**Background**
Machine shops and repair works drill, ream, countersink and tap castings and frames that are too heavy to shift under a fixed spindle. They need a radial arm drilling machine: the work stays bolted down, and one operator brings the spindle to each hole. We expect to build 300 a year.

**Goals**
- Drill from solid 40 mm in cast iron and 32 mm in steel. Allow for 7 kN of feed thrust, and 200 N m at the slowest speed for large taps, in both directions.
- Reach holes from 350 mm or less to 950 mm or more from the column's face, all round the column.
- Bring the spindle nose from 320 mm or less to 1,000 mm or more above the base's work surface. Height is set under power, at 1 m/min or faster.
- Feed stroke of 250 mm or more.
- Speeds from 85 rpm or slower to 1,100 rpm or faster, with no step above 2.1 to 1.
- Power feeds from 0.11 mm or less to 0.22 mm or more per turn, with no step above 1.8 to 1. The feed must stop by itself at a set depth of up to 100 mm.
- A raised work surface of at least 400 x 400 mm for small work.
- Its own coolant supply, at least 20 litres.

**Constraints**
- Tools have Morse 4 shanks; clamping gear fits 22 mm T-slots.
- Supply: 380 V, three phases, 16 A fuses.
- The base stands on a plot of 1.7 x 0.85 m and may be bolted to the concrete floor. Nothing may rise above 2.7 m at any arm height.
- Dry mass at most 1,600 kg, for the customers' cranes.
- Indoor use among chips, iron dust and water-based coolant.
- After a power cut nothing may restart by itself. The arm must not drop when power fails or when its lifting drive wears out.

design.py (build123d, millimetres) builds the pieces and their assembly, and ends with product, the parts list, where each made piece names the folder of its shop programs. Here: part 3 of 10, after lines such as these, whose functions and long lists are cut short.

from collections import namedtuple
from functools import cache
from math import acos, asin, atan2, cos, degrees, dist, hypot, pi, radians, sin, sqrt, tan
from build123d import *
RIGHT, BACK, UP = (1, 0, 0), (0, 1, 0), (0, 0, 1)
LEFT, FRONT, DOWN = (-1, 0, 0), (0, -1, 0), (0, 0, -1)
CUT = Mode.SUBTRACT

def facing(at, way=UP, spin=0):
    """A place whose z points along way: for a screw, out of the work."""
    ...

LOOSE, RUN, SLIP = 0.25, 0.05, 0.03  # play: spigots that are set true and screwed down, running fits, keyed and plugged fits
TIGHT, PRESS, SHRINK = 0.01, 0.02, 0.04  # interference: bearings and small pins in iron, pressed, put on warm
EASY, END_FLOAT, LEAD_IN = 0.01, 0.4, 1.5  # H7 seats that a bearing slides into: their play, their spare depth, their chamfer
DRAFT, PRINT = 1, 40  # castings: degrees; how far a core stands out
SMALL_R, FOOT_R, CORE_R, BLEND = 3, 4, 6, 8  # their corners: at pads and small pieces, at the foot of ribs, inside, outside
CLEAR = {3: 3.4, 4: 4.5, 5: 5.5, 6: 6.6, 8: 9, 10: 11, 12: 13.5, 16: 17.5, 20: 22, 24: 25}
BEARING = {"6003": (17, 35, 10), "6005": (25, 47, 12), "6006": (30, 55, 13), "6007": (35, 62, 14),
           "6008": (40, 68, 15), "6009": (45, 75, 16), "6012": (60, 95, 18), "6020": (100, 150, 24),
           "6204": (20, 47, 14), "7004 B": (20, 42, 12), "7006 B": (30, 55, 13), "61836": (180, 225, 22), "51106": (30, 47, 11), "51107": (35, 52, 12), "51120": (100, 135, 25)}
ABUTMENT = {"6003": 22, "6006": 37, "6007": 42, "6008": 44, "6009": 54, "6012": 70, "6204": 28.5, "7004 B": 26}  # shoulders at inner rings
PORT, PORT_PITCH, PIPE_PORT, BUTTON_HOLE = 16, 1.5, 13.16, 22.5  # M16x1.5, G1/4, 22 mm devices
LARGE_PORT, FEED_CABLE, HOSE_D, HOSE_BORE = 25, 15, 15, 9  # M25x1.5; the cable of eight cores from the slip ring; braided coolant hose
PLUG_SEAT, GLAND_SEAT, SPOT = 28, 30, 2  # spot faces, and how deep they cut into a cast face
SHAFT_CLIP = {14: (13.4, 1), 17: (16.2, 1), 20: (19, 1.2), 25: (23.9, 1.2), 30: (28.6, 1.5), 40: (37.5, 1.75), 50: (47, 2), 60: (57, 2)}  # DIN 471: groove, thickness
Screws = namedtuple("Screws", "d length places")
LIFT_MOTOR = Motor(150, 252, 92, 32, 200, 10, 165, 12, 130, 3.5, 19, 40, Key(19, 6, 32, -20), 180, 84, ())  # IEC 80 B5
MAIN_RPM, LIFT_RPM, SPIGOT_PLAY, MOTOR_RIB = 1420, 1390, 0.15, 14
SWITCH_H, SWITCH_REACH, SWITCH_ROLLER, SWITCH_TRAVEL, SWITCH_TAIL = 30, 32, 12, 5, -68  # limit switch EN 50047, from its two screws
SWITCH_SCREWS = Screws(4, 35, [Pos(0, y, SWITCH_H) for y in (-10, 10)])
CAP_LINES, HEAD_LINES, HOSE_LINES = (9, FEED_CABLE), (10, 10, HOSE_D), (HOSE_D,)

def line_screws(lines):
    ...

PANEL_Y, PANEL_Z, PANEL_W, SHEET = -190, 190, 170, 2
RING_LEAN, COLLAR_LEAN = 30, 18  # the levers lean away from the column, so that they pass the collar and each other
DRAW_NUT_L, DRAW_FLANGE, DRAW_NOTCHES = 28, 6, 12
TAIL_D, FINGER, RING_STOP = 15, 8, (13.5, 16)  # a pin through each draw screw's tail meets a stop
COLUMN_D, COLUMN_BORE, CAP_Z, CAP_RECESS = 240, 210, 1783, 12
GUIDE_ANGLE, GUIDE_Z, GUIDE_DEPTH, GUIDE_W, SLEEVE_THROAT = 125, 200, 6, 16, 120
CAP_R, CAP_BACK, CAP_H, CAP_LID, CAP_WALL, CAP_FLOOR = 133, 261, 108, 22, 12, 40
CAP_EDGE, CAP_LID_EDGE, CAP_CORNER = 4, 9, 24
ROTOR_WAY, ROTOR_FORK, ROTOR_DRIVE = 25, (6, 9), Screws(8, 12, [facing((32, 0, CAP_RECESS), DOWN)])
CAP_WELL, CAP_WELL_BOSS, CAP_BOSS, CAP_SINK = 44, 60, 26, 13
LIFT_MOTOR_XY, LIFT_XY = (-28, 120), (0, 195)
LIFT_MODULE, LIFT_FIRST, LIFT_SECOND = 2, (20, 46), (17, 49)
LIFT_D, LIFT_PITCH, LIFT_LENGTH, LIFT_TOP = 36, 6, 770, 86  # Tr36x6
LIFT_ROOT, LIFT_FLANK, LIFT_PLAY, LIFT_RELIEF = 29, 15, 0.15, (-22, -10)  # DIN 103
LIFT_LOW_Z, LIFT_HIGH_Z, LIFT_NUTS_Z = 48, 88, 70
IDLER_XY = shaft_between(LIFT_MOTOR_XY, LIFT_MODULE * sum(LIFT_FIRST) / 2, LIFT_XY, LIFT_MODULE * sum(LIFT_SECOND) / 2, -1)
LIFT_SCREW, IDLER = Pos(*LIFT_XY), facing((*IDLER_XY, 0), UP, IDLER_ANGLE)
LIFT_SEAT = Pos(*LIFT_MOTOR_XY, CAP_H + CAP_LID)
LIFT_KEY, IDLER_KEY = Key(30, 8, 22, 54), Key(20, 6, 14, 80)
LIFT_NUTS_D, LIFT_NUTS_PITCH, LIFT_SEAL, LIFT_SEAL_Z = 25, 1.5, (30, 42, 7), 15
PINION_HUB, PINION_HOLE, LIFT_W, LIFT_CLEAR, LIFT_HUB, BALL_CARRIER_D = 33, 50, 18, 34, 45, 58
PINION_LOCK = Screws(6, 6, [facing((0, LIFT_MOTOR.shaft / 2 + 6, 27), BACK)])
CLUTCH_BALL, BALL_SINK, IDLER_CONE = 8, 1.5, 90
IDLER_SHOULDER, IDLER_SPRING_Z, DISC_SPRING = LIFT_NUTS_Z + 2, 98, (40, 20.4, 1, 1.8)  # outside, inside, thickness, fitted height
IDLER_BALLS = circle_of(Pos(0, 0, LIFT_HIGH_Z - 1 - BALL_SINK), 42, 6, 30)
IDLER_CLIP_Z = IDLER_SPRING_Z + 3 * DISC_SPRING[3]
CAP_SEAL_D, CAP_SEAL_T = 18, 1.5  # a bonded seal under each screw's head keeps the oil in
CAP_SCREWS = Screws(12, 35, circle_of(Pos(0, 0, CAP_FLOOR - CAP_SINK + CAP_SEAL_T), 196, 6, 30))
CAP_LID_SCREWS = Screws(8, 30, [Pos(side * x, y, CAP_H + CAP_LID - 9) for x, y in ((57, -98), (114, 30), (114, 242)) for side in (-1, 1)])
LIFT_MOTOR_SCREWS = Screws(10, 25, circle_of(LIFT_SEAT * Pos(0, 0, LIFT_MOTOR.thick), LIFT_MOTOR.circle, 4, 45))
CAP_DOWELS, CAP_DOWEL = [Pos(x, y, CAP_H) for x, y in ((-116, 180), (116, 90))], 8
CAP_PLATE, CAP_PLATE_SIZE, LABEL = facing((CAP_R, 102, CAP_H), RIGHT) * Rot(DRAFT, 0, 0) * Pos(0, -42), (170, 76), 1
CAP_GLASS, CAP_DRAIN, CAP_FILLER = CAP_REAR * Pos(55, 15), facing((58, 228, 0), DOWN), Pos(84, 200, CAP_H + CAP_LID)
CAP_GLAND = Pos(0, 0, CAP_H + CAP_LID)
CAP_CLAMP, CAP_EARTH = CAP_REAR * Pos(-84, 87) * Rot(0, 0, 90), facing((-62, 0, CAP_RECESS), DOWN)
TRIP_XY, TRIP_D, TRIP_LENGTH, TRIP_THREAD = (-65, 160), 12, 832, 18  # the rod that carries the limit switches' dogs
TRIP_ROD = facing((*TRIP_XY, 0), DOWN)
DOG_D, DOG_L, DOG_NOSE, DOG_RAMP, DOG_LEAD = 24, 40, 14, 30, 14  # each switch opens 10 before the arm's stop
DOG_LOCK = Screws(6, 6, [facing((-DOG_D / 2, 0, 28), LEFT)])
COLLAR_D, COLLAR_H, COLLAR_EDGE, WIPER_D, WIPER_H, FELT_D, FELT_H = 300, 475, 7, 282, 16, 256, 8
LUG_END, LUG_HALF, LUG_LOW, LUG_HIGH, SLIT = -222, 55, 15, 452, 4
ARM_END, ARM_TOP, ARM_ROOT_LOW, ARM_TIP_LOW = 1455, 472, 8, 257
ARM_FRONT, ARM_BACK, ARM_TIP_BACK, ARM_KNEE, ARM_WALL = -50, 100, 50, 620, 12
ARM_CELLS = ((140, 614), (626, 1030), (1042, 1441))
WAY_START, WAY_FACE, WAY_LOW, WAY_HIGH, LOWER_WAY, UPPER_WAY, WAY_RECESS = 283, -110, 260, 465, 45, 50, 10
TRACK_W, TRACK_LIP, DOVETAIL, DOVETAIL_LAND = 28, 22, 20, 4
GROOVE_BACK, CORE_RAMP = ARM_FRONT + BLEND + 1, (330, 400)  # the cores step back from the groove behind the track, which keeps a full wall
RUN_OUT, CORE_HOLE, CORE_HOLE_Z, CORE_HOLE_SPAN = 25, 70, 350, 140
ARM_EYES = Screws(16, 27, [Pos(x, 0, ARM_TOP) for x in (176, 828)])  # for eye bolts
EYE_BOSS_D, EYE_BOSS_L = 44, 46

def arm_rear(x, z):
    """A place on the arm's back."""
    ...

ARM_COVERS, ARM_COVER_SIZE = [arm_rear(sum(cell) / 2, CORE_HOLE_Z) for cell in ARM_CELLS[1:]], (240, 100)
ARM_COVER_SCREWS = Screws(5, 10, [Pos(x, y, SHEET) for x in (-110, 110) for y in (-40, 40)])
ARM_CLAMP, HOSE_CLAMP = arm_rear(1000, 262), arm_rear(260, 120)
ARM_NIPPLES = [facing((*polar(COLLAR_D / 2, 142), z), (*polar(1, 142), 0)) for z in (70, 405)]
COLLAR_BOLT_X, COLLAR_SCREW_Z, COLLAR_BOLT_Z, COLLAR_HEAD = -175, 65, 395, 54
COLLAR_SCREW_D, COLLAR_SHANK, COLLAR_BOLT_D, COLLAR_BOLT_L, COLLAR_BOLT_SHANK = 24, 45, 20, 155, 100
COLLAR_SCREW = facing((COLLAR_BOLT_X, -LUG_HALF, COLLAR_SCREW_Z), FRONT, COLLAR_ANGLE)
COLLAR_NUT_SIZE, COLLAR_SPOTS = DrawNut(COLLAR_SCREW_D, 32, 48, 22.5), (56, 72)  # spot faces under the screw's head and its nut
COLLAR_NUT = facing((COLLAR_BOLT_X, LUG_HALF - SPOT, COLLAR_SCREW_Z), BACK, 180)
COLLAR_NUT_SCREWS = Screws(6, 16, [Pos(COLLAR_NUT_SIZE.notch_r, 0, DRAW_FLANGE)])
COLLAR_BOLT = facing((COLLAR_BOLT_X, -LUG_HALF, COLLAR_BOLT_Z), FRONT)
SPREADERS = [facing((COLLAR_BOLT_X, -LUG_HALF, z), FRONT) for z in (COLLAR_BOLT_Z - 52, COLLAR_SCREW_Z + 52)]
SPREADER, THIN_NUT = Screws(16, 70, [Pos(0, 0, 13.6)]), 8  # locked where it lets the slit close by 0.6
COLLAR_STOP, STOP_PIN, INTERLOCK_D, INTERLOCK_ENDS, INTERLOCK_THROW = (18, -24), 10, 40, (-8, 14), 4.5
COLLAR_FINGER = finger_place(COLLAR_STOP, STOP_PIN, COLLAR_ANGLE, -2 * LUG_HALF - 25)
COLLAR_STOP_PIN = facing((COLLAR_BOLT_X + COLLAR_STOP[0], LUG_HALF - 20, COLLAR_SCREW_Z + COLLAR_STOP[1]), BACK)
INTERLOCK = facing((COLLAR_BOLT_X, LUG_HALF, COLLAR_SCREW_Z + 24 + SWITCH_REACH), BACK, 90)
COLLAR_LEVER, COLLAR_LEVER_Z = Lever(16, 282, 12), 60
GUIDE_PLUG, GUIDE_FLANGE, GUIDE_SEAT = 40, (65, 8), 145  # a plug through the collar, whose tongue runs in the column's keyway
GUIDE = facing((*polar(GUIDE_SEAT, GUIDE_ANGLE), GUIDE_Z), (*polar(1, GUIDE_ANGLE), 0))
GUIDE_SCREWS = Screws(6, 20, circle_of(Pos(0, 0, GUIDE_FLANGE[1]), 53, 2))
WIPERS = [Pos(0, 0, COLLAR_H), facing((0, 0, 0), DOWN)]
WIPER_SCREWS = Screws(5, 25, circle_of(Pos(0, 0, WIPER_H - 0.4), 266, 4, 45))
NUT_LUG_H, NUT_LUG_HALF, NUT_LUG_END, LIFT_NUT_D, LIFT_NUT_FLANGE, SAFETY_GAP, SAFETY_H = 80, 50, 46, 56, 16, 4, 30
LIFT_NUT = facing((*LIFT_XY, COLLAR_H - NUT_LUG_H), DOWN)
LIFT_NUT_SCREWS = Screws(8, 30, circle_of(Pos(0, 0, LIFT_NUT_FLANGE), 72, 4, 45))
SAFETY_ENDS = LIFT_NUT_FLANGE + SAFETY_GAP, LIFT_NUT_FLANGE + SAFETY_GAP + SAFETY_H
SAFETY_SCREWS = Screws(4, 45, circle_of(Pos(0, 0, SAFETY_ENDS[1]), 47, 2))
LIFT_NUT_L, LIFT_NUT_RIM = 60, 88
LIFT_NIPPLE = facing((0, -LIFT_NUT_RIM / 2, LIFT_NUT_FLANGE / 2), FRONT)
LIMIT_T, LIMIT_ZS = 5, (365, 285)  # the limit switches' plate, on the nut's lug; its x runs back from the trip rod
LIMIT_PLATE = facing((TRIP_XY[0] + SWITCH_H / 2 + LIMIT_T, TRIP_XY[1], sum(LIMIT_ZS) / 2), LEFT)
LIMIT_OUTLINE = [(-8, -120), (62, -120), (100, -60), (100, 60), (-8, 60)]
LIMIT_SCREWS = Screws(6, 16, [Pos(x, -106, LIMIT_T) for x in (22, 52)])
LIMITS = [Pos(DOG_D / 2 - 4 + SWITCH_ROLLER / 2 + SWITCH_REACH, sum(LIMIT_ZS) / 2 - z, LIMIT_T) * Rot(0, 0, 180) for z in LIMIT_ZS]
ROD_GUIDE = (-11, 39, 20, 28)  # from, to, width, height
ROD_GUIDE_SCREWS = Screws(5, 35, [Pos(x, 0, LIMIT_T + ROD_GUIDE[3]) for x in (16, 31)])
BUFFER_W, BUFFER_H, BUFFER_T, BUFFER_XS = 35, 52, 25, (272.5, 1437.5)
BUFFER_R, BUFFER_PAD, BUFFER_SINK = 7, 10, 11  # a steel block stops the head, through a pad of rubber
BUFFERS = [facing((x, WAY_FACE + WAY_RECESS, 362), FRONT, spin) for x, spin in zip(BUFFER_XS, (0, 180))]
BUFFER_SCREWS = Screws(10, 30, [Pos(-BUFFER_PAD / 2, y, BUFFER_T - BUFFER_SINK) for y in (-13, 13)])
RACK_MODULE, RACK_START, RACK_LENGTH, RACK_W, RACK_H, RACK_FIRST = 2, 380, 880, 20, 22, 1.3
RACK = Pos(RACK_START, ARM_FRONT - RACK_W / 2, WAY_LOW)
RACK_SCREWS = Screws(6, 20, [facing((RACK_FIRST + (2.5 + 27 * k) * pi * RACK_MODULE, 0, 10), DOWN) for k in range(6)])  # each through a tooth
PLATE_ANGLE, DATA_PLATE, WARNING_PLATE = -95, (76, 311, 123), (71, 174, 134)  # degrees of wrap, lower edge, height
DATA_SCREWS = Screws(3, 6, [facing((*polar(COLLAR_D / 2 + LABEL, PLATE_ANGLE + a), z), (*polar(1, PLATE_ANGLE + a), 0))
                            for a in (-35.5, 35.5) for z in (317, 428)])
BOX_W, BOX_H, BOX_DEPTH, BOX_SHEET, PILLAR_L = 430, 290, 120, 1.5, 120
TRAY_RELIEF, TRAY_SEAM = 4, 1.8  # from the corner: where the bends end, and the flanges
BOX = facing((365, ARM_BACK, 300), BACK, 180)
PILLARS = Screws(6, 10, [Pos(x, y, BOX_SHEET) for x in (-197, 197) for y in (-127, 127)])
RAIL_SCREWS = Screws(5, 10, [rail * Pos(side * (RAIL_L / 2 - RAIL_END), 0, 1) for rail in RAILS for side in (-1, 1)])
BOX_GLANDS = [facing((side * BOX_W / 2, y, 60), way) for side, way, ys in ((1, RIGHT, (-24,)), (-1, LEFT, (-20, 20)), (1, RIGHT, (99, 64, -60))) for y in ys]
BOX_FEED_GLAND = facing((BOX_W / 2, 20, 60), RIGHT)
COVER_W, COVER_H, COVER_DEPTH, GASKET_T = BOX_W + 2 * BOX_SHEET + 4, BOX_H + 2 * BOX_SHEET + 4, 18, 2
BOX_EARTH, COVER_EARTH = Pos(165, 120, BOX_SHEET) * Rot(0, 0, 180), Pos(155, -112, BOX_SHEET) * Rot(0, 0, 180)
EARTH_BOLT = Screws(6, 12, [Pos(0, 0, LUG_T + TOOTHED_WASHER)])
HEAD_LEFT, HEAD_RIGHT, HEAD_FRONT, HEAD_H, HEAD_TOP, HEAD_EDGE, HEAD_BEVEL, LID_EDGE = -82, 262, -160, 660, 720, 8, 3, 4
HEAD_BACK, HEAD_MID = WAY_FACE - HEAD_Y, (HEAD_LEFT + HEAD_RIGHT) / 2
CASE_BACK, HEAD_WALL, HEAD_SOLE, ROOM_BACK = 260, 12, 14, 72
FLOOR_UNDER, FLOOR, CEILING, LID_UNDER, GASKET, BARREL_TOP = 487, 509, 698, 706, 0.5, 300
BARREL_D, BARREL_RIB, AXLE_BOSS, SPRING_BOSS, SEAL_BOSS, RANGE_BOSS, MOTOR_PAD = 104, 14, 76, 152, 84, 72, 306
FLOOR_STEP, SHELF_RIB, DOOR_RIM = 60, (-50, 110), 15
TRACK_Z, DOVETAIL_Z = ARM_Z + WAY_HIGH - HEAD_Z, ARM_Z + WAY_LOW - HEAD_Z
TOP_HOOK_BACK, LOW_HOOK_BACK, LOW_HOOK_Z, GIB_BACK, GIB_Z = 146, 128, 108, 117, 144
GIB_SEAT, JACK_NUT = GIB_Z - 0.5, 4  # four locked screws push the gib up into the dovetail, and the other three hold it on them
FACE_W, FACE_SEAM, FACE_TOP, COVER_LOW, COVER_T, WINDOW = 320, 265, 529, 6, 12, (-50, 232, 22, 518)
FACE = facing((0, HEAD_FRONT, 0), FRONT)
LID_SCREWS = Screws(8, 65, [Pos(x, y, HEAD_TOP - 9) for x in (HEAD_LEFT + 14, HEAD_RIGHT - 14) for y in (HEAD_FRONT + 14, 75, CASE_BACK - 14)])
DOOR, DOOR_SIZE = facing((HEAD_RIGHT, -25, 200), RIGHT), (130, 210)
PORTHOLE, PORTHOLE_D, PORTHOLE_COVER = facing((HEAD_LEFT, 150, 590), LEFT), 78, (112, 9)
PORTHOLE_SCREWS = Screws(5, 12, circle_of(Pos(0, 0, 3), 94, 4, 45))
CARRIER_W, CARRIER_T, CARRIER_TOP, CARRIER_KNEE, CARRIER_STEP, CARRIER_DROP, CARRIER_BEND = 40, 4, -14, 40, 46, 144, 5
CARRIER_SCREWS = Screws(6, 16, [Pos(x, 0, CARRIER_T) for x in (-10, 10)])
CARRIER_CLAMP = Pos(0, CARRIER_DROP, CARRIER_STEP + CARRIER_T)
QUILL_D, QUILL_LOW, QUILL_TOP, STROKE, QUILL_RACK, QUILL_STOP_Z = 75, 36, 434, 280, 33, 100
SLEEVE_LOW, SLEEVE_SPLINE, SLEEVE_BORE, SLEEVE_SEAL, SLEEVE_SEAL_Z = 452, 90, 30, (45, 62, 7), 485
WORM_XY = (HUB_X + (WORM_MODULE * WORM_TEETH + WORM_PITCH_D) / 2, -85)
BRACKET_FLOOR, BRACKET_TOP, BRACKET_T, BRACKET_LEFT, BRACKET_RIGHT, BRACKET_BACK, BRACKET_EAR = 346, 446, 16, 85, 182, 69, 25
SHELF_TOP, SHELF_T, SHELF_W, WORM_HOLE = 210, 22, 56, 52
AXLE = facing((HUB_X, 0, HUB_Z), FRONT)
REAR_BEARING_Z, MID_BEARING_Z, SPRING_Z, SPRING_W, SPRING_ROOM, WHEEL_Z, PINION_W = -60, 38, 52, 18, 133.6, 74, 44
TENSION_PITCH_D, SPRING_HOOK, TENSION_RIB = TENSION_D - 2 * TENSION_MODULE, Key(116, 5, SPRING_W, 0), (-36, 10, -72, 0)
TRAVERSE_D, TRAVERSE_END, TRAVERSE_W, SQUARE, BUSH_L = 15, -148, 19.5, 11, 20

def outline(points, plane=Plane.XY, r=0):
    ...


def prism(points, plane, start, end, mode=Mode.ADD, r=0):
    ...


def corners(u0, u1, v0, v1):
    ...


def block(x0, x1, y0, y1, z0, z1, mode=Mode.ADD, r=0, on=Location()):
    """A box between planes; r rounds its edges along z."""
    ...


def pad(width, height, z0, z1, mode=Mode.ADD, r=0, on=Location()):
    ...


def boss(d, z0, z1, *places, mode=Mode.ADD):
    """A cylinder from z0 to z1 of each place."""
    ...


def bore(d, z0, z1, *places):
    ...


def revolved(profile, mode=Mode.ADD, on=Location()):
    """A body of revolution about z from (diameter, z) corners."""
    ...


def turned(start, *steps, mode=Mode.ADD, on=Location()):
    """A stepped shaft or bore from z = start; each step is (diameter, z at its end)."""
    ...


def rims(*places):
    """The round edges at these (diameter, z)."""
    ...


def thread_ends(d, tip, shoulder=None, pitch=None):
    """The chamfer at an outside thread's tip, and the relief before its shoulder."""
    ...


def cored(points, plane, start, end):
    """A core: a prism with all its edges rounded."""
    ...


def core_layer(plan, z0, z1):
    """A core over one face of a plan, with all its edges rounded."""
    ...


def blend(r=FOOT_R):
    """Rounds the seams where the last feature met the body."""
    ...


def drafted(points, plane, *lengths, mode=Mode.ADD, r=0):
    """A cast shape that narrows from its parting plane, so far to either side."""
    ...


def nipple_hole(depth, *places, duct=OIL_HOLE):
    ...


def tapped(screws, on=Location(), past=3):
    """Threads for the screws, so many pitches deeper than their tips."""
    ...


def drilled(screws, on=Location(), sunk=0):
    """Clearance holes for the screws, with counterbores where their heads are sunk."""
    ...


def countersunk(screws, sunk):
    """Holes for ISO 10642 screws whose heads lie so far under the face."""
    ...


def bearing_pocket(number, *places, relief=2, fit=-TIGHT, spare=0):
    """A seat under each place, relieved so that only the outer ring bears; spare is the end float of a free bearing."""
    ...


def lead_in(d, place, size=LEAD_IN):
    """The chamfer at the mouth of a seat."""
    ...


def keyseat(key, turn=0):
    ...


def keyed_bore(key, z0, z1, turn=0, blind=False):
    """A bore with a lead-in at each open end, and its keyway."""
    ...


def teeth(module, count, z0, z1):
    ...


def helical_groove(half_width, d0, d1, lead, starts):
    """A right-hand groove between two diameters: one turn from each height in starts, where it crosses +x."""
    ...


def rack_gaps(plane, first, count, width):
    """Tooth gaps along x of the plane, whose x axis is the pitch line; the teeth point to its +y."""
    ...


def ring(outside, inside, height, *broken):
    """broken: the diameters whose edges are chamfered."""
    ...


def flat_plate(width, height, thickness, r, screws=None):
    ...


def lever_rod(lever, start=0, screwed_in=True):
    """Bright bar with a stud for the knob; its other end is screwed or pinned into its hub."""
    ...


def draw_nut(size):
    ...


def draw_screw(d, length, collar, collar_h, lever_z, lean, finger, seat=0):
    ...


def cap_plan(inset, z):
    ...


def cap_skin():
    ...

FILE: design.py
def bath_plan(z):
    """The oil bath; a boss in its middle keeps the oil from the cable's way"""
    with BuildSketch(Plane.XY.offset(z)) as plan:
        add(cap_plan(CAP_WALL, 0))
        smooth = plan.vertices()
        with Locations(*((place.position.X, place.position.Y) for place in (*CAP_LID_SCREWS.places, *CAP_DOWELS))):
            Circle(CAP_BOSS / 2, mode=CUT)
        fillet([v for v in plan.vertices() if min(v.distance_to(old) for old in smooth) > 0.1 and cap_plan(CAP_WALL, 0).wire().distance_to(v) < 0.01], BLEND)
        Circle(CAP_WELL_BOSS / 2, mode=CUT)
    return plan.sketch


def make_cap_gasket():
    """A tongue runs from its front to the boss in the middle"""
    under = CAP_H - GASKET
    with BuildPart() as part:
        extrude(cap_plan(0, under) - bath_plan(under), GASKET)
        block(-CAP_WALL, CAP_WALL, CAP_WALL / 2 - CAP_R, 0, under, CAP_H)
        bore(CAP_WELL, under, CAP_H)
        drilled(CAP_LID_SCREWS)
        bore(CLEAR[CAP_DOWEL], -GASKET, 0, *CAP_DOWELS)
    return part.part


def cap_room():
    with BuildPart() as part:
        extrude(bath_plan(CAP_FLOOR), CAP_H - CAP_FLOOR + PRINT)
        fillet(part.edges().group_by(Axis.Z)[0], CORE_R - 2)
    return part.part


def make_cap():
    (_, radial, radial_w), (_, thrust, thrust_w), (_, seal, seal_w) = BEARING["7006 B"], BEARING["51106"], LIFT_SEAL
    with BuildPart() as part:
        add(cap_skin())
        add(cap_room(), mode=CUT)
        extrude(cap_plan(-1, CAP_H - GASKET), GASKET, mode=CUT)
        turned(0, (COLUMN_D, CAP_RECESS), (ROTOR_WAY, CAP_FLOOR), (CAP_WELL, CAP_H), mode=CUT)
        turned(0, (radial - TIGHT, radial_w), (seal, LIFT_SEAL_Z + seal_w), (LIFT_CLEAR, CAP_FLOOR - thrust_w), (thrust + 2 * LOOSE, CAP_FLOOR), mode=CUT, on=LIFT_SCREW)
        chamfer(rims((COLUMN_D, 0), (radial - TIGHT, 0), (seal, radial_w)), 1)
        bearing_pocket("6003", IDLER * Pos(0, 0, CAP_FLOOR))
        drilled(CAP_SCREWS, Pos(0, 0, -CAP_SEAL_T), CAP_SINK)
        tapped(CAP_LID_SCREWS)
        bore(CAP_DOWEL - PRESS, -14, 0, *CAP_DOWELS)
        tapped(Screws(TRIP_D, TRIP_THREAD, [TRIP_ROD]))
        bore(PORT, -CAP_FLOOR, 0, CAP_DRAIN)
        bore(PORT, -CAP_WALL - 1, 0, CAP_GLASS)
        tapped(line_screws(CAP_LINES), CAP_CLAMP)
        tapped(EARTH_BOLT, CAP_EARTH)
        tapped(ROTOR_DRIVE)
    return part.part


def cap_lid_skin():
    with BuildPart() as part:
        extrude(cap_plan(0, CAP_H), CAP_LID, taper=DRAFT)
        fillet(part.edges().group_by(Axis.Z)[-1], CAP_LID_EDGE)
    return part.part


def make_cap_lid():
    idler_seat = facing((*IDLER_XY, CAP_H), DOWN)
    with BuildPart() as part:
        add(cap_lid_skin())
        turned(-CAP_LID, (PINION_HOLE, -LIFT_MOTOR.spigot_h - 0.5), (LIFT_MOTOR.spigot + SPIGOT_PLAY, 0), mode=CUT, on=LIFT_SEAT)  # IEC 80 B5
        bearing_pocket("6003", idler_seat, fit=EASY, spare=END_FLOAT)
        lead_in(BEARING["6003"][1] + EASY, idler_seat, 1)
        bore(LARGE_PORT, -CAP_LID, 0, CAP_GLAND)
        bore(PORT, -CAP_LID, 0, CAP_FILLER)
        bore(CAP_DOWEL + SLIP, 0, 12, *CAP_DOWELS)
        drilled(CAP_LID_SCREWS, sunk=9)
        tapped(LIFT_MOTOR_SCREWS, past=5)
    return part.part


def make_cap_plate():
    return flat_plate(*CAP_PLATE_SIZE, LABEL, 3)


def keyed_gear(module, count, width, key, hub=None, turn=0, kind=teeth):
    """hub is (diameter, from, to); turn sets the keyway against the first tooth."""
    with BuildPart() as part:
        kind(module, count, 0, width)
        if hub:
            boss(*hub)
        keyed_bore(key, *(hub[1:] if hub else (0, width)), turn)
    return part.part


def make_lift_pinion():
    length = LIFT_MOTOR.shaft_l - 4
    with BuildPart() as part:
        teeth(LIFT_MODULE, LIFT_FIRST[0], 0, LIFT_W)
        boss(PINION_HUB, 0, length)
        chamfer(rims((PINION_HUB, length)), 1)
        keyed_bore(LIFT_MOTOR.key, 0, length)
        bore(PINION_LOCK.d, -PINION_LOCK.length - 2, 2, *PINION_LOCK.places)
    return part.part


def ball_cones(angle, balls):
    """A cone above each ball of an overload clutch."""
    apex = CLUTCH_BALL / 2 / sin(radians(angle / 2))
    for ball in balls:
        revolved([(0, 2), (2 * (apex - 2) * tan(radians(angle / 2)), 2), (0, apex)], CUT, ball)


def make_idler_wheel():
    """It is loose on its shaft, which it drives through the balls; it lifts over them if the arm is blocked."""
    top = LIFT_HIGH_Z + LIFT_W
    with BuildPart() as part:
        teeth(LIFT_MODULE, LIFT_FIRST[1], LIFT_HIGH_Z, top)
        turned(LIFT_HIGH_Z, (IDLER_KEY.shaft, IDLER_SPRING_Z), (DISC_SPRING[0] + 2, top), mode=CUT)
        ball_cones(IDLER_CONE, IDLER_BALLS)
    return part.part


def make_ball_carrier():
    with BuildPart() as part:
        boss(BALL_CARRIER_D, IDLER_SHOULDER, LIFT_HIGH_Z - 1)
        chamfer(part.edges().filter_by(GeomType.CIRCLE), 0.5)
        keyed_bore(IDLER_KEY, IDLER_SHOULDER, LIFT_HIGH_Z - 1)
        bore(CLUTCH_BALL + 0.1, -CLUTCH_BALL / 2, CLUTCH_BALL, *IDLER_BALLS)
    return part.part

def make_idler_shaft():
    (journal, _, width), (groove, clip) = BEARING["6003"], SHAFT_CLIP[IDLER_KEY.shaft]
    with BuildPart() as part:
        turned(CAP_FLOOR - width, (journal + TIGHT, CAP_FLOOR), (ABUTMENT["6003"], LIFT_LOW_Z), (IDLER_KEY.shaft - SLIP, CAP_H), (journal + TIGHT, CAP_H + width))
        chamfer(rims((journal + TIGHT, CAP_FLOOR - width), (journal + TIGHT, CAP_H + width)), 1)
        teeth(LIFT_MODULE, LIFT_SECOND[0], LIFT_LOW_Z - 2, IDLER_SHOULDER)
        revolved(corners(groove, IDLER_KEY.shaft, IDLER_CLIP_Z - 0.1, IDLER_CLIP_Z + clip), CUT)
        keyseat(IDLER_KEY)
    return part.part


def make_lift_wheel():
    width = LIFT_NUTS_Z - LIFT_LOW_Z
    return keyed_gear(LIFT_MODULE, LIFT_SECOND[1], width, LIFT_KEY, (LIFT_HUB, CAP_FLOOR - LIFT_LOW_Z, width))


def lift_screw_profile():
    """From the tip up: Tr36x6 and its relief, the journal, the locknuts' thread."""
    (low, high), journal, neck, shoulder = LIFT_RELIEF, LIFT_KEY.shaft + TIGHT, LIFT_NUTS_D - 2.3, LIFT_NUTS_Z - 3
    return [(LIFT_ROOT - 1, -LIFT_LENGTH), (LIFT_D, 4 - LIFT_LENGTH), (LIFT_D, low), (LIFT_ROOT - 0.5, low), (LIFT_ROOT - 0.5, high), (LIFT_D, high), (LIFT_D, 0),
            (journal, 0), (journal, CAP_FLOOR - 1), (LIFT_KEY.shaft - SLIP, CAP_FLOOR - 1), (LIFT_KEY.shaft - SLIP, shoulder - 1.5), (LIFT_KEY.shaft - 2, shoulder),
            (neck, shoulder), (neck, LIFT_NUTS_Z), (LIFT_NUTS_D, LIFT_NUTS_Z), (LIFT_NUTS_D, LIFT_TOP - 1), (LIFT_NUTS_D - 2, LIFT_TOP)]


def screw_gap(d):
    """Half the width of the lift screw's groove at that diameter."""
    return LIFT_PITCH / 4 + LIFT_PLAY / 2 + (d - LIFT_D + LIFT_PITCH / 2) / 2 * tan(radians(LIFT_FLANK))


def make_lift_screw():
    with BuildPart() as part:
        revolved([(0, -LIFT_LENGTH), *lift_screw_profile(), (0, LIFT_TOP)], on=Rot(0, 0, 90))
        keyseat(LIFT_KEY)
        helical_groove(screw_gap, LIFT_ROOT, LIFT_D + 1, LIFT_PITCH, range(-LIFT_LENGTH - 4, LIFT_RELIEF[0] + 3, LIFT_PITCH))
    return part.part


def make_lift_nut():
    with BuildPart() as part:
        turned(-LIFT_NUT_L, (LIFT_NUT_D - LOOSE, 0), (LIFT_NUT_RIM, LIFT_NUT_FLANGE))
        chamfer(rims((LIFT_NUT_D - LOOSE, -LIFT_NUT_L), (LIFT_NUT_RIM, 0), (LIFT_NUT_RIM, LIFT_NUT_FLANGE)), 1)
        bore(LIFT_D, -LIFT_NUT_L, LIFT_NUT_FLANGE)
        drilled(LIFT_NUT_SCREWS)
        tapped(SAFETY_SCREWS)
        nipple_hole((LIFT_NUT_RIM - LIFT_D) / 2 + 1, LIFT_NIPPLE)
    return part.part


def make_safety_nut():
    """It runs unloaded under the lift nut, kept from turning by two screws set in thread locker, and catches the arm if that one strips."""
    with BuildPart() as part:
        boss(LIFT_NUT_D, *SAFETY_ENDS)
        bore(LIFT_D, *SAFETY_ENDS)
        drilled(SAFETY_SCREWS)
    return part.part


def make_trip_rod():
    with BuildPart() as part:
        boss(TRIP_D, -TRIP_THREAD, TRIP_LENGTH)
        thread_ends(TRIP_D, -TRIP_THREAD)
        chamfer(rims((TRIP_D, TRIP_LENGTH)), 1)
    return part.part


def make_trip_dog():
    ramp = (DOG_D - DOG_NOSE) / 2 / tan(radians(DOG_RAMP))
    with BuildPart() as part:
        revolved([(0, 0), (DOG_NOSE, 0), (DOG_D, ramp), (DOG_D, DOG_L - 1), (DOG_D - 2, DOG_L), (0, DOG_L)])
        bore(TRIP_D + 0.1, 0, DOG_L)
        bore(DOG_LOCK.d, -DOG_D / 2, 0, *DOG_LOCK.places)
    return part.part


# ================================================================ arm
def arm_side(x0, x1, inset=0):
    """The beam as seen from the front."""
    low = [ARM_ROOT_LOW + (ARM_TIP_LOW - ARM_ROOT_LOW) * x / ARM_END + inset for x in (x0, x1)]
    return [(x0, low[0]), (x1, low[1]), (x1, ARM_TOP - inset), (x0, ARM_TOP - inset)]


def arm_skin(stock=0):
    """The outside as cast, parted at y = 0, with stock on the ways and on the tip."""
    recess, end, nut_end = WAY_FACE + WAY_RECESS, ARM_END + stock, LIFT_XY[1] + NUT_LUG_END
    tip_back = arm_rear(end + 3, 0).position.Y
    with BuildPart() as beam:
        drafted(arm_side(0, end + 3), Plane.XZ, -ARM_FRONT + 10, -ARM_BACK - 10)
        prism([(0, ARM_FRONT), (end + 3, ARM_FRONT), (end + 3, tip_back), (ARM_KNEE, ARM_BACK), (0, ARM_BACK)], Plane.XY, 0, COLLAR_H, Mode.INTERSECT)
        fillet([edge for edge in beam.edges() if edge.length > COLLAR_H and abs(edge.center().Y) > 1], BLEND)
    with BuildPart() as clamp_lug:
        drafted(corners(LUG_END, -100, LUG_LOW, LUG_HIGH), Plane.XZ, LUG_HALF, -LUG_HALF, r=10)
        fillet([edge for end in (0, -1) for edge in clamp_lug.edges().group_by(Axis.Y)[end]], FOOT_R)
    with BuildPart() as nut_lug:
        drafted(corners(-NUT_LUG_HALF, NUT_LUG_HALF, COLLAR_H - NUT_LUG_H - 5, COLLAR_H - 12), Plane.XZ.offset(-ARM_BACK), ARM_BACK - nut_end)
        fillet(nut_lug.edges().filter_by(Axis.Z).group_by(Axis.Y)[-1], 20)
    with BuildPart() as part:
        boss(COLLAR_D, 0, COLLAR_H, Rot(0, 0, -90))
        fillet(part.edges().filter_by(GeomType.CIRCLE), COLLAR_EDGE)
        for limb, r in ((nut_lug, SMALL_R), (clamp_lug, CORE_R), (beam, FOOT_R)):
            add(limb.part)
            blend(r)
        prism([(ARM_FRONT + 11, WAY_LOW - 10), (ARM_FRONT, WAY_LOW - 10), (ARM_FRONT, WAY_LOW + 5), (recess, WAY_LOW + 7), (recess, WAY_HIGH - 32),
               (ARM_FRONT + 10, ARM_TOP - 3)], Plane.YZ, 90, WAY_START + 5, r=5)
        drafted(corners(WAY_START - 1, end + 1.5, WAY_LOW - 1.5, WAY_HIGH + 1.5 + stock), Plane.XZ.offset(-ARM_FRONT - BLEND), ARM_FRONT + BLEND - WAY_FACE + stock)
        prism([(WAY_FACE - WAY_RECESS, WAY_LOW + LOWER_WAY - 2), (recess, WAY_LOW + LOWER_WAY + 2), (recess, WAY_HIGH - UPPER_WAY - 2),
               (WAY_FACE - WAY_RECESS, WAY_HIGH - UPPER_WAY + 2)], Plane.YZ, WAY_START - 5, end + 5, CUT, r=3)
    return part.part


def arm_rooms():
    """Three cored cells, each open at the back"""
    with BuildPart() as part:
        for x0, x1 in ARM_CELLS:
            with BuildPart(mode=Mode.PRIVATE) as cell:
                prism(arm_side(x0, x1, ARM_WALL + 1), Plane.XZ, -ARM_BACK, -ARM_FRONT - ARM_WALL)
                prism([(x0, ARM_FRONT), (x1, ARM_FRONT), *((x, arm_rear(x, 0).position.Y - ARM_WALL) for x in (x1, x0))], Plane.XY, 0, COLLAR_H, Mode.INTERSECT)
                prism([(ARM_FRONT + ARM_WALL, CORE_RAMP[0]), (GROOVE_BACK + ARM_WALL, CORE_RAMP[1]), (GROOVE_BACK + ARM_WALL, COLLAR_H),
                       (ARM_FRONT + ARM_WALL, COLLAR_H)], Plane.YZ, x0, x1, CUT)
                fillet(cell.edges(), BLEND)
            add(cell.part)
            add(cored(corners(WAY_FACE + WAY_RECESS + 22, 0, WAY_LOW + DOVETAIL + 25, WAY_HIGH - TRACK_LIP - 22), Plane.YZ, x0 + 10, x1 - 10))
            boss(CORE_HOLE, 0, ARM_BACK + PRINT, *core_holes(x0, x1))
        bore(EYE_BOSS_D, -EYE_BOSS_L, 0, *ARM_EYES.places)
        blend(SMALL_R)
    return part.part


def core_holes(x0, x1):
    return [facing(((x0 + x1 + side * CORE_HOLE_SPAN) / 2, 0, CORE_HOLE_Z), BACK) for side in (-1, 1)]


def way_cuts(stock=0):
    """What is planed away above and below the ways, as (y, z) corners: the rollers' track with its lip, and the dovetail."""
    front, lip, neck, land = WAY_FACE - 10, WAY_FACE + TRACK_W + stock, WAY_LOW + DOVETAIL, WAY_FACE + DOVETAIL_LAND + 1.4 * stock
    return ([(front, WAY_HIGH + stock), (lip, WAY_HIGH + stock), (lip, WAY_HIGH - TRACK_LIP), (GROOVE_BACK, WAY_HIGH - TRACK_LIP),
             (GROOVE_BACK, COLLAR_H + 5), (front, COLLAR_H + 5)],
            [(front, WAY_LOW), (land, WAY_LOW), (land + DOVETAIL, neck), (ARM_FRONT, neck), (ARM_FRONT, WAY_LOW - 10), (front, WAY_LOW - 10)])


def make_arm():
    with BuildPart() as part:
        add(arm_skin())
        for section in way_cuts():
            prism(section, Plane.YZ, WAY_START - RUN_OUT, ARM_END + 10, CUT)
        block(ARM_END, ARM_END + 10, -COLLAR_D, COLLAR_D, 0, COLLAR_H, CUT)
        bore(COLUMN_D, 0, COLLAR_H)
        block(LUG_END - 1, 0, -SLIT / 2, SLIT / 2, 0, COLLAR_H, CUT)
        turned(-2 * LUG_HALF, (CLEAR[COLLAR_SCREW_D], -SPOT), (COLLAR_SPOTS[0], 10), mode=CUT, on=COLLAR_SCREW)
        turned(-DRAW_NUT_L - 1, (COLLAR_NUT_SIZE.body, 0), (COLLAR_SPOTS[1], 10), mode=CUT, on=COLLAR_NUT)
        tapped(COLLAR_NUT_SCREWS, COLLAR_NUT)
        bore(CLEAR[COLLAR_BOLT_D], -2 * LUG_HALF, 0, COLLAR_BOLT)
        bore(SPREADER.d, -LUG_HALF, 3, *SPREADERS)
        bore(STOP_PIN - PRESS, 0, 20, COLLAR_STOP_PIN)
        turned(-NUT_LUG_H, (LIFT_NUT_D, 0), (LIFT_NUT_RIM + 1, 10), mode=CUT, on=LIFT_NUT)
        block(-NUT_LUG_HALF - 10, LIMIT_PLATE.position.X, COLLAR_D / 2 + 1, CAP_BACK, COLLAR_H - NUT_LUG_H - 10, COLLAR_H, CUT)
        turned(COLUMN_BORE / 2 - GUIDE_SEAT, (GUIDE_PLUG, 0), (GUIDE_FLANGE[0] + 1, 10), mode=CUT, on=GUIDE)
        nipple_hole((COLLAR_D - COLUMN_D) / 2 + 1, *ARM_NIPPLES)
        for screws, places in ((GUIDE_SCREWS, [GUIDE]), (DATA_SCREWS, [Location()]), (ARM_EYES, [Location()]), (LIFT_NUT_SCREWS, [LIFT_NUT]),
                               (WIPER_SCREWS, WIPERS), (BUFFER_SCREWS, BUFFERS), (RACK_SCREWS, [RACK]), (LIMIT_SCREWS, [LIMIT_PLATE]), (SWITCH_SCREWS, [INTERLOCK])):
            for place in places:
                tapped(screws, place)
        for screws, place in ((PILLARS, BOX), (RAIL_SCREWS, BOX), (EARTH_BOLT, BOX * BOX_EARTH), (line_screws(HEAD_LINES), ARM_CLAMP),
                              (line_screws(HOSE_LINES), HOSE_CLAMP), *((ARM_COVER_SCREWS, cover) for cover in ARM_COVERS)):
            tapped(screws, place, past=8)
        add(arm_rooms(), mode=CUT)
    return part.part


def guide_tongue():
    """Its tip and its root, along the plug."""
    column = COLUMN_D / 2 - GUIDE_SEAT
    return column - GUIDE_DEPTH + 0.5, column + 0.5


def guide_key_blank():
    tip, _ = guide_tongue()
    with BuildPart() as part:
        turned(tip, (GUIDE_PLUG - 2 * RUN, 0), GUIDE_FLANGE)
        chamfer(rims((GUIDE_PLUG - 2 * RUN, tip), GUIDE_FLANGE), 0.5)
    return part.part


def make_guide_key():
    with BuildPart() as part:
        add(guide_key_blank())
        for side in (-1, 1):
            block(-GUIDE_PLUG, GUIDE_PLUG, side * (GUIDE_W / 2 - RUN), side * GUIDE_PLUG, *guide_tongue(), CUT)
        drilled(GUIDE_SCREWS)
    return part.part


def make_arm_cover():
    return flat_plate(*ARM_COVER_SIZE, SHEET, 10, ARM_COVER_SCREWS)


def make_limit_plate():
    with BuildPart() as part:
        prism(LIMIT_OUTLINE, Plane.XY, 0, LIMIT_T, r=5)
        drilled(LIMIT_SCREWS)
        tapped(ROD_GUIDE_SCREWS)
        for place in LIMITS:
            tapped(SWITCH_SCREWS, place)
    return part.part


def make_rod_guide():
    """It holds the trip rod against the switches' rollers."""
    start, end, width, height = ROD_GUIDE
    with BuildPart() as part:
        block(start, end, -width / 2, width / 2, LIMIT_T, LIMIT_T + height)
        bore(TRIP_D + 0.5, -width, width, facing((0, 0, LIMIT_T + SWITCH_H / 2), BACK))
        drilled(ROD_GUIDE_SCREWS)
    return part.part


def make_interlock_cam():
    """On the collar screw's tail: it keeps the screw in its lug, and presses the interlock switch once the collar is free."""
    with BuildPart() as part:
        boss(INTERLOCK_D, *INTERLOCK_ENDS, Pos(0, INTERLOCK_THROW))
        chamfer(part.edges().filter_by(GeomType.CIRCLE), 0.5)
        bore(TAIL_D, *INTERLOCK_ENDS)
        bore(FINGER - PRESS, -INTERLOCK_D, INTERLOCK_D, facing((0, 0, 0), RIGHT))
    return part.part


def make_collar_screw():
    return draw_screw(COLLAR_SCREW_D, 2 * LUG_HALF, COLLAR_HEAD, 10, COLLAR_LEVER_Z, COLLAR_LEAN, COLLAR_FINGER, -SPOT)


def make_collar_draw_nut():
    return draw_nut(COLLAR_NUT_SIZE)


def make_collar_lever():
    return lever_rod(COLLAR_LEVER, screwed_in=False)


def make_collar_bolt():
    with BuildPart() as part:
        turned(-COLLAR_BOLT_L, (COLLAR_BOLT_D, 0), (COLLAR_HEAD, 10))
        chamfer(rims((COLLAR_HEAD, 10)), 2)
        thread_ends(COLLAR_BOLT_D, -COLLAR_BOLT_L)
    return part.part


def wiper_blank():
    with BuildPart() as part:
        revolved([(FELT_D, 0), (WIPER_D, 0), (WIPER_D, WIPER_H - 1), (WIPER_D - 2, WIPER_H), (COLUMN_D + 1, WIPER_H), (COLUMN_D + 1, FELT_H), (FELT_D, FELT_H)])
    return part.part


def make_wiper_ring():
    """It is slit like the collar, and closes with it."""
    with BuildPart() as part:
        add(wiper_blank())
        block(-WIPER_D, 0, -SLIT, SLIT, 0, WIPER_H, CUT)
        countersunk(WIPER_SCREWS, 0.4)
    return part.part


def make_wiper_felt():
    return ring(FELT_D, COLUMN_D - 0.5, FELT_H)


def make_rack():
    """z = 0 is the pitch line; the teeth point down."""
    step = pi * RACK_MODULE
    with BuildPart() as part:
        block(0, RACK_LENGTH, -RACK_W / 2, RACK_W / 2, -RACK_MODULE, RACK_H - RACK_MODULE)
        rack_gaps(Plane((0, 0, 0), x_dir=RIGHT, z_dir=BACK), RACK_FIRST, int(RACK_LENGTH / step) + 1, RACK_W)
        drilled(RACK_SCREWS, sunk=12)
    return part.part


def make_stop_block():
    with BuildPart() as part:
        block(-BUFFER_W / 2, BUFFER_W / 2 - BUFFER_PAD, -BUFFER_H / 2, BUFFER_H / 2, 0, BUFFER_T)
        fillet(part.edges().filter_by(Axis.Z).group_by(Axis.X)[0], BUFFER_R)
        drilled(BUFFER_SCREWS, sunk=BUFFER_SINK)
    return part.part


def make_buffer():
    with BuildPart() as part:
        block(BUFFER_W / 2 - BUFFER_PAD, BUFFER_W / 2, -BUFFER_H / 2, BUFFER_H / 2, 0, BUFFER_T)
        fillet(part.edges().filter_by(Axis.Z).group_by(Axis.X)[-1], BUFFER_R)
    return part.part


def collar_plate(wrap, low, height, screws=None):
    start = Plane.XZ.rotated((0, 0, PLATE_ANGLE - wrap / 2))
    with BuildPart() as part:
        revolve(outline(corners(COLLAR_D / 2, COLLAR_D / 2 + LABEL, low, low + height), start), Axis.Z, wrap)
        if screws:
            drilled(screws._replace(places=[place * Pos(0, 0, 1) for place in screws.places]))
    return part.part


def make_data_plate():
    return collar_plate(*DATA_PLATE, DATA_SCREWS)


def make_warning_plate():
    return collar_plate(*WARNING_PLATE)


def channel(plane, across, depth, wall=BOX_SHEET):
    """The section of a sheet with two flanges bent up, inside radius one thickness."""
    with BuildSketch(plane) as section:
        with Locations((0, depth)):
            RectangleRounded(across, 2 * depth, 2 * wall)
            RectangleRounded(across - 2 * wall, 2 * depth - 2 * wall, wall, mode=CUT)
            Rectangle(across, depth, align=(Align.CENTER, Align.MIN), mode=CUT)
    return section.sketch


def tray(width, height, depth):
    """A sheet with four flanges bent up, inside radius one thickness; above their reliefs the flanges close the corners."""
    t = BOX_SHEET
    for plane, across, along in ((Plane.XZ, width, height), (Plane.YZ, height, width)):
        extrude(channel(plane, across, depth), along / 2 - TRAY_RELIEF, both=True)
        for side in (-1, 1):
            prism(corners(side * (across / 2 - t), side * across / 2, TRAY_RELIEF, depth), plane, TRAY_SEAM - along / 2, along / 2 - TRAY_SEAM)


def make_control_box():
    """Back, top and bottom in one sheet; the two ends are TIG-welded in along their whole seams."""
    with BuildPart() as part:
        extrude(channel(Plane.YZ, BOX_H, BOX_DEPTH), BOX_W / 2, both=True)
        drilled(PILLARS)
        drilled(RAIL_SCREWS)
        drilled(EARTH_BOLT, BOX_EARTH)
    return part.part


def box_end_place(side):
    """On the outer face of an end wall; x runs along the box's back, y toward its cover."""
    return facing((side * BOX_W / 2, 0, 0), RIGHT) if side > 0 else facing((side * BOX_W / 2, 0, 0), LEFT, 180)


def box_end(side):
    half, here = BOX_H / 2 - BOX_SHEET, box_end_place(side).inverse()
    with BuildPart() as part:
        block(-half, half, BOX_SHEET, BOX_DEPTH, -BOX_SHEET, 0)
        fillet(part.edges().filter_by(Axis.Z).group_by(Axis.Y)[0], BOX_SHEET)
        bore(PORT + 0.5, -BOX_SHEET, 0, *(here * place for place in BOX_GLANDS if side * place.position.X > 0))
        if side > 0:
            bore(LARGE_PORT + 0.5, -BOX_SHEET, 0, here * BOX_FEED_GLAND)
    return part.part


def make_inner_box_end():
    return box_end(1)


def make_outer_box_end():
    return box_end(-1)


def make_box_cover():
    with BuildPart() as part:
        tray(COVER_W, COVER_H, COVER_DEPTH)
        drilled(PILLARS)
        drilled(EARTH_BOLT, COVER_EARTH)
    return part.part


def make_box_gasket():
    with BuildPart() as part:
        pad(BOX_W + 1, BOX_H + 1, BOX_SHEET, BOX_SHEET + GASKET_T, r=1)
        pad(BOX_W - 18, BOX_H - 18, BOX_SHEET, BOX_SHEET + GASKET_T, CUT, r=2)
    return part.part


def make_line_carrier():
    t, end = CARRIER_T, CARRIER_DROP + 24
    with BuildPart() as part:
        with BuildSketch(Plane.YZ) as side:
            Polygon((CARRIER_TOP, 0), (CARRIER_KNEE + t, 0), (CARRIER_KNEE + t, CARRIER_STEP), (end, CARRIER_STEP), (end, CARRIER_STEP + t),
                    (CARRIER_KNEE, CARRIER_STEP + t), (CARRIER_KNEE, t), (CARRIER_TOP, t), align=None)
            knees = side.vertices().filter_by_position(Axis.X, CARRIER_KNEE, CARRIER_KNEE + t).sort_by(Axis.Y)
            fillet([knees[0], knees[3]], CARRIER_BEND + t)
            fillet([v for v in side.vertices() if any(v.distance_to(knee) < 0.01 for knee in knees[1:3])], CARRIER_BEND)
        extrude(amount=CARRIER_W / 2, both=True)
        drilled(CARRIER_SCREWS)
        tapped(line_screws(HEAD_LINES), CARRIER_CLAMP)
    return part.part


# ================================================================ head housing and saddle
def case_plan(z):
    """The gear case inside its walls, with a boss for each screw of the lid"""
    with BuildSketch(Plane.XY.offset(z)) as plan:
        Polygon(*corners(HEAD_LEFT + HEAD_WALL, HEAD_RIGHT - HEAD_WALL, HEAD_FRONT + HEAD_WALL, CASE_BACK - HEAD_WALL), align=None)
        with Locations(*((place.position.X, place.position.Y) for place in LID_SCREWS.places)):
            Circle(12, mode=CUT)
        fillet(plan.vertices(), CORE_R)
    return plan.sketch


def case_outline(z):
    return outline(corners(HEAD_LEFT, HEAD_RIGHT, HEAD_FRONT, CASE_BACK), Plane.XY.offset(z), HEAD_EDGE)


def saddle_profile():
    """The head's back from its sole upward, as (y, z): the hook that holds the gib, and the hook over the track."""
    lip, lip_z, gib_top = HEAD_BACK + TRACK_W + RUN, TRACK_Z - TRACK_LIP + 3, DOVETAIL_Z + 16
    return [(HEAD_BACK - HEAD_BEVEL, 0), (HEAD_BACK, HEAD_BEVEL), (HEAD_BACK, LOW_HOOK_Z), (LOW_HOOK_BACK, LOW_HOOK_Z), (LOW_HOOK_BACK, gib_top),
            (GIB_BACK, gib_top), (GIB_BACK, GIB_SEAT), (HEAD_BACK, GIB_SEAT), (HEAD_BACK, TRACK_Z + 1), (lip, TRACK_Z + 1), (lip, lip_z),
            (TOP_HOOK_BACK, lip_z), (TOP_HOOK_BACK, FLOOR_UNDER), (CASE_BACK, FLOOR_UNDER)]

def feed_room():
    """The core round the quill's barrel, the axle's boss and the worm's shelf"""
    room, (x, y) = outline(corners(HEAD_LEFT + HEAD_WALL, HEAD_RIGHT - HEAD_WALL, HEAD_FRONT + 2 * COVER_T, ROOM_BACK)), WORM_XY
    with BuildSketch() as plan:
        add(room)
        with Locations(Rot(0, 0, 180)):
            Circle(BARREL_D / 2, mode=CUT)
        add([outline(corners(HEAD_LEFT, 0, -BARREL_RIB, BARREL_RIB)), outline(corners(-1.5 * BARREL_RIB, -BARREL_RIB / 2, 0, HEAD_BACK)),
             outline(corners(*TENSION_RIB))], mode=CUT)
    with BuildPart() as part:
        add([core_layer(face, HEAD_SOLE, BARREL_TOP + HEAD_WALL) for face in plan.faces()])
        bore(SPRING_BOSS, MID_BEARING_Z, WHEEL_Z - 2, AXLE)
        blend()
        bore(AXLE_BOSS, -HEAD_BACK, MID_BEARING_Z, AXLE)
        blend(SMALL_R)
        add(core_layer(room.face(), BARREL_TOP, FLOOR_UNDER))
        block(x - SHELF_W / 2, x + SHELF_W / 2, y - SHELF_W / 2, HEAD_BACK, SHELF_TOP - SHELF_T, SHELF_TOP, CUT, r=10)
        blend()
        prism([(SHELF_RIB[0], SHELF_TOP - SHELF_T), (ROOM_BACK, SHELF_TOP - SHELF_T), (ROOM_BACK, SHELF_RIB[1])], Plane.YZ, x - 6, x + 6, CUT)
        blend(SMALL_R)
        prism(bracket_pad(), Plane.XZ, -HEAD_BACK, 3 - BRACKET_BACK, CUT, CORE_R)
        blend(SMALL_R)
        revolved([(0, SLEEVE_SEAL_Z), (SEAL_BOSS, SLEEVE_SEAL_Z), (SEAL_BOSS + BLEND, FLOOR_UNDER), (0, FLOOR_UNDER)], CUT)
    return part.part


def head_rooms():
    """The two cores with their prints: the gear case and the feed room"""
    with BuildPart() as part:
        extrude(case_plan(FLOOR), HEAD_H + PRINT - FLOOR)
        fillet(part.edges().group_by(Axis.Z)[0], FOOT_R)
        prism(corners(HEAD_FRONT, HEAD_FRONT + FLOOR_STEP, FLOOR_UNDER, FACE_TOP + 11), Plane.YZ, HEAD_LEFT, HEAD_RIGHT, CUT, CORE_R)
        blend(SMALL_R)
        for place in PORTHOLE_SCREWS.places:  # bosses keep these threads out of the oil
            revolved([(0, 0), (22, 0), (12, -5), (0, -5)], CUT, PORTHOLE * Pos(place.position.X, place.position.Y, -HEAD_WALL))
        add(feed_room())
        block(*WINDOW, -48, PRINT, r=10, on=FACE)
        pad(*(side - 2 * DOOR_RIM for side in DOOR_SIZE), -HEAD_WALL, PRINT, r=DOOR_RIM, on=DOOR)
        boss(QUILL_D - 10, -PRINT, BARREL_TOP)
    return part.part


def bracket_pad(more=0):
    margin = BRACKET_EAR + 3 + more
    return corners(BRACKET_LEFT - margin, BRACKET_RIGHT + margin, BRACKET_FLOOR - BRACKET_T - 3 - more, BRACKET_TOP + more)


def axle_bores():
    """From the back: the traverse shaft's bush, a relief, the two bearings and the balance spring's room, each as (diameter, end)."""
    return [(TRAVERSE_D + 2, REAR_BEARING_Z - 2), (40, REAR_BEARING_Z), (BEARING["6005"][1] - TIGHT, MID_BEARING_Z),
            (BEARING["6006"][1] - TIGHT, SPRING_Z - 1), (SPRING_ROOM, WHEEL_Z)]


def floor_bores():
    """From under the floor: the seal, a relief and the bearing."""
    _, outside, width = BEARING["6009"]
    return [(SLEEVE_SEAL[1], FLOOR - width - 0.5), (outside - 6, FLOOR - width), (outside + EASY, FLOOR)]
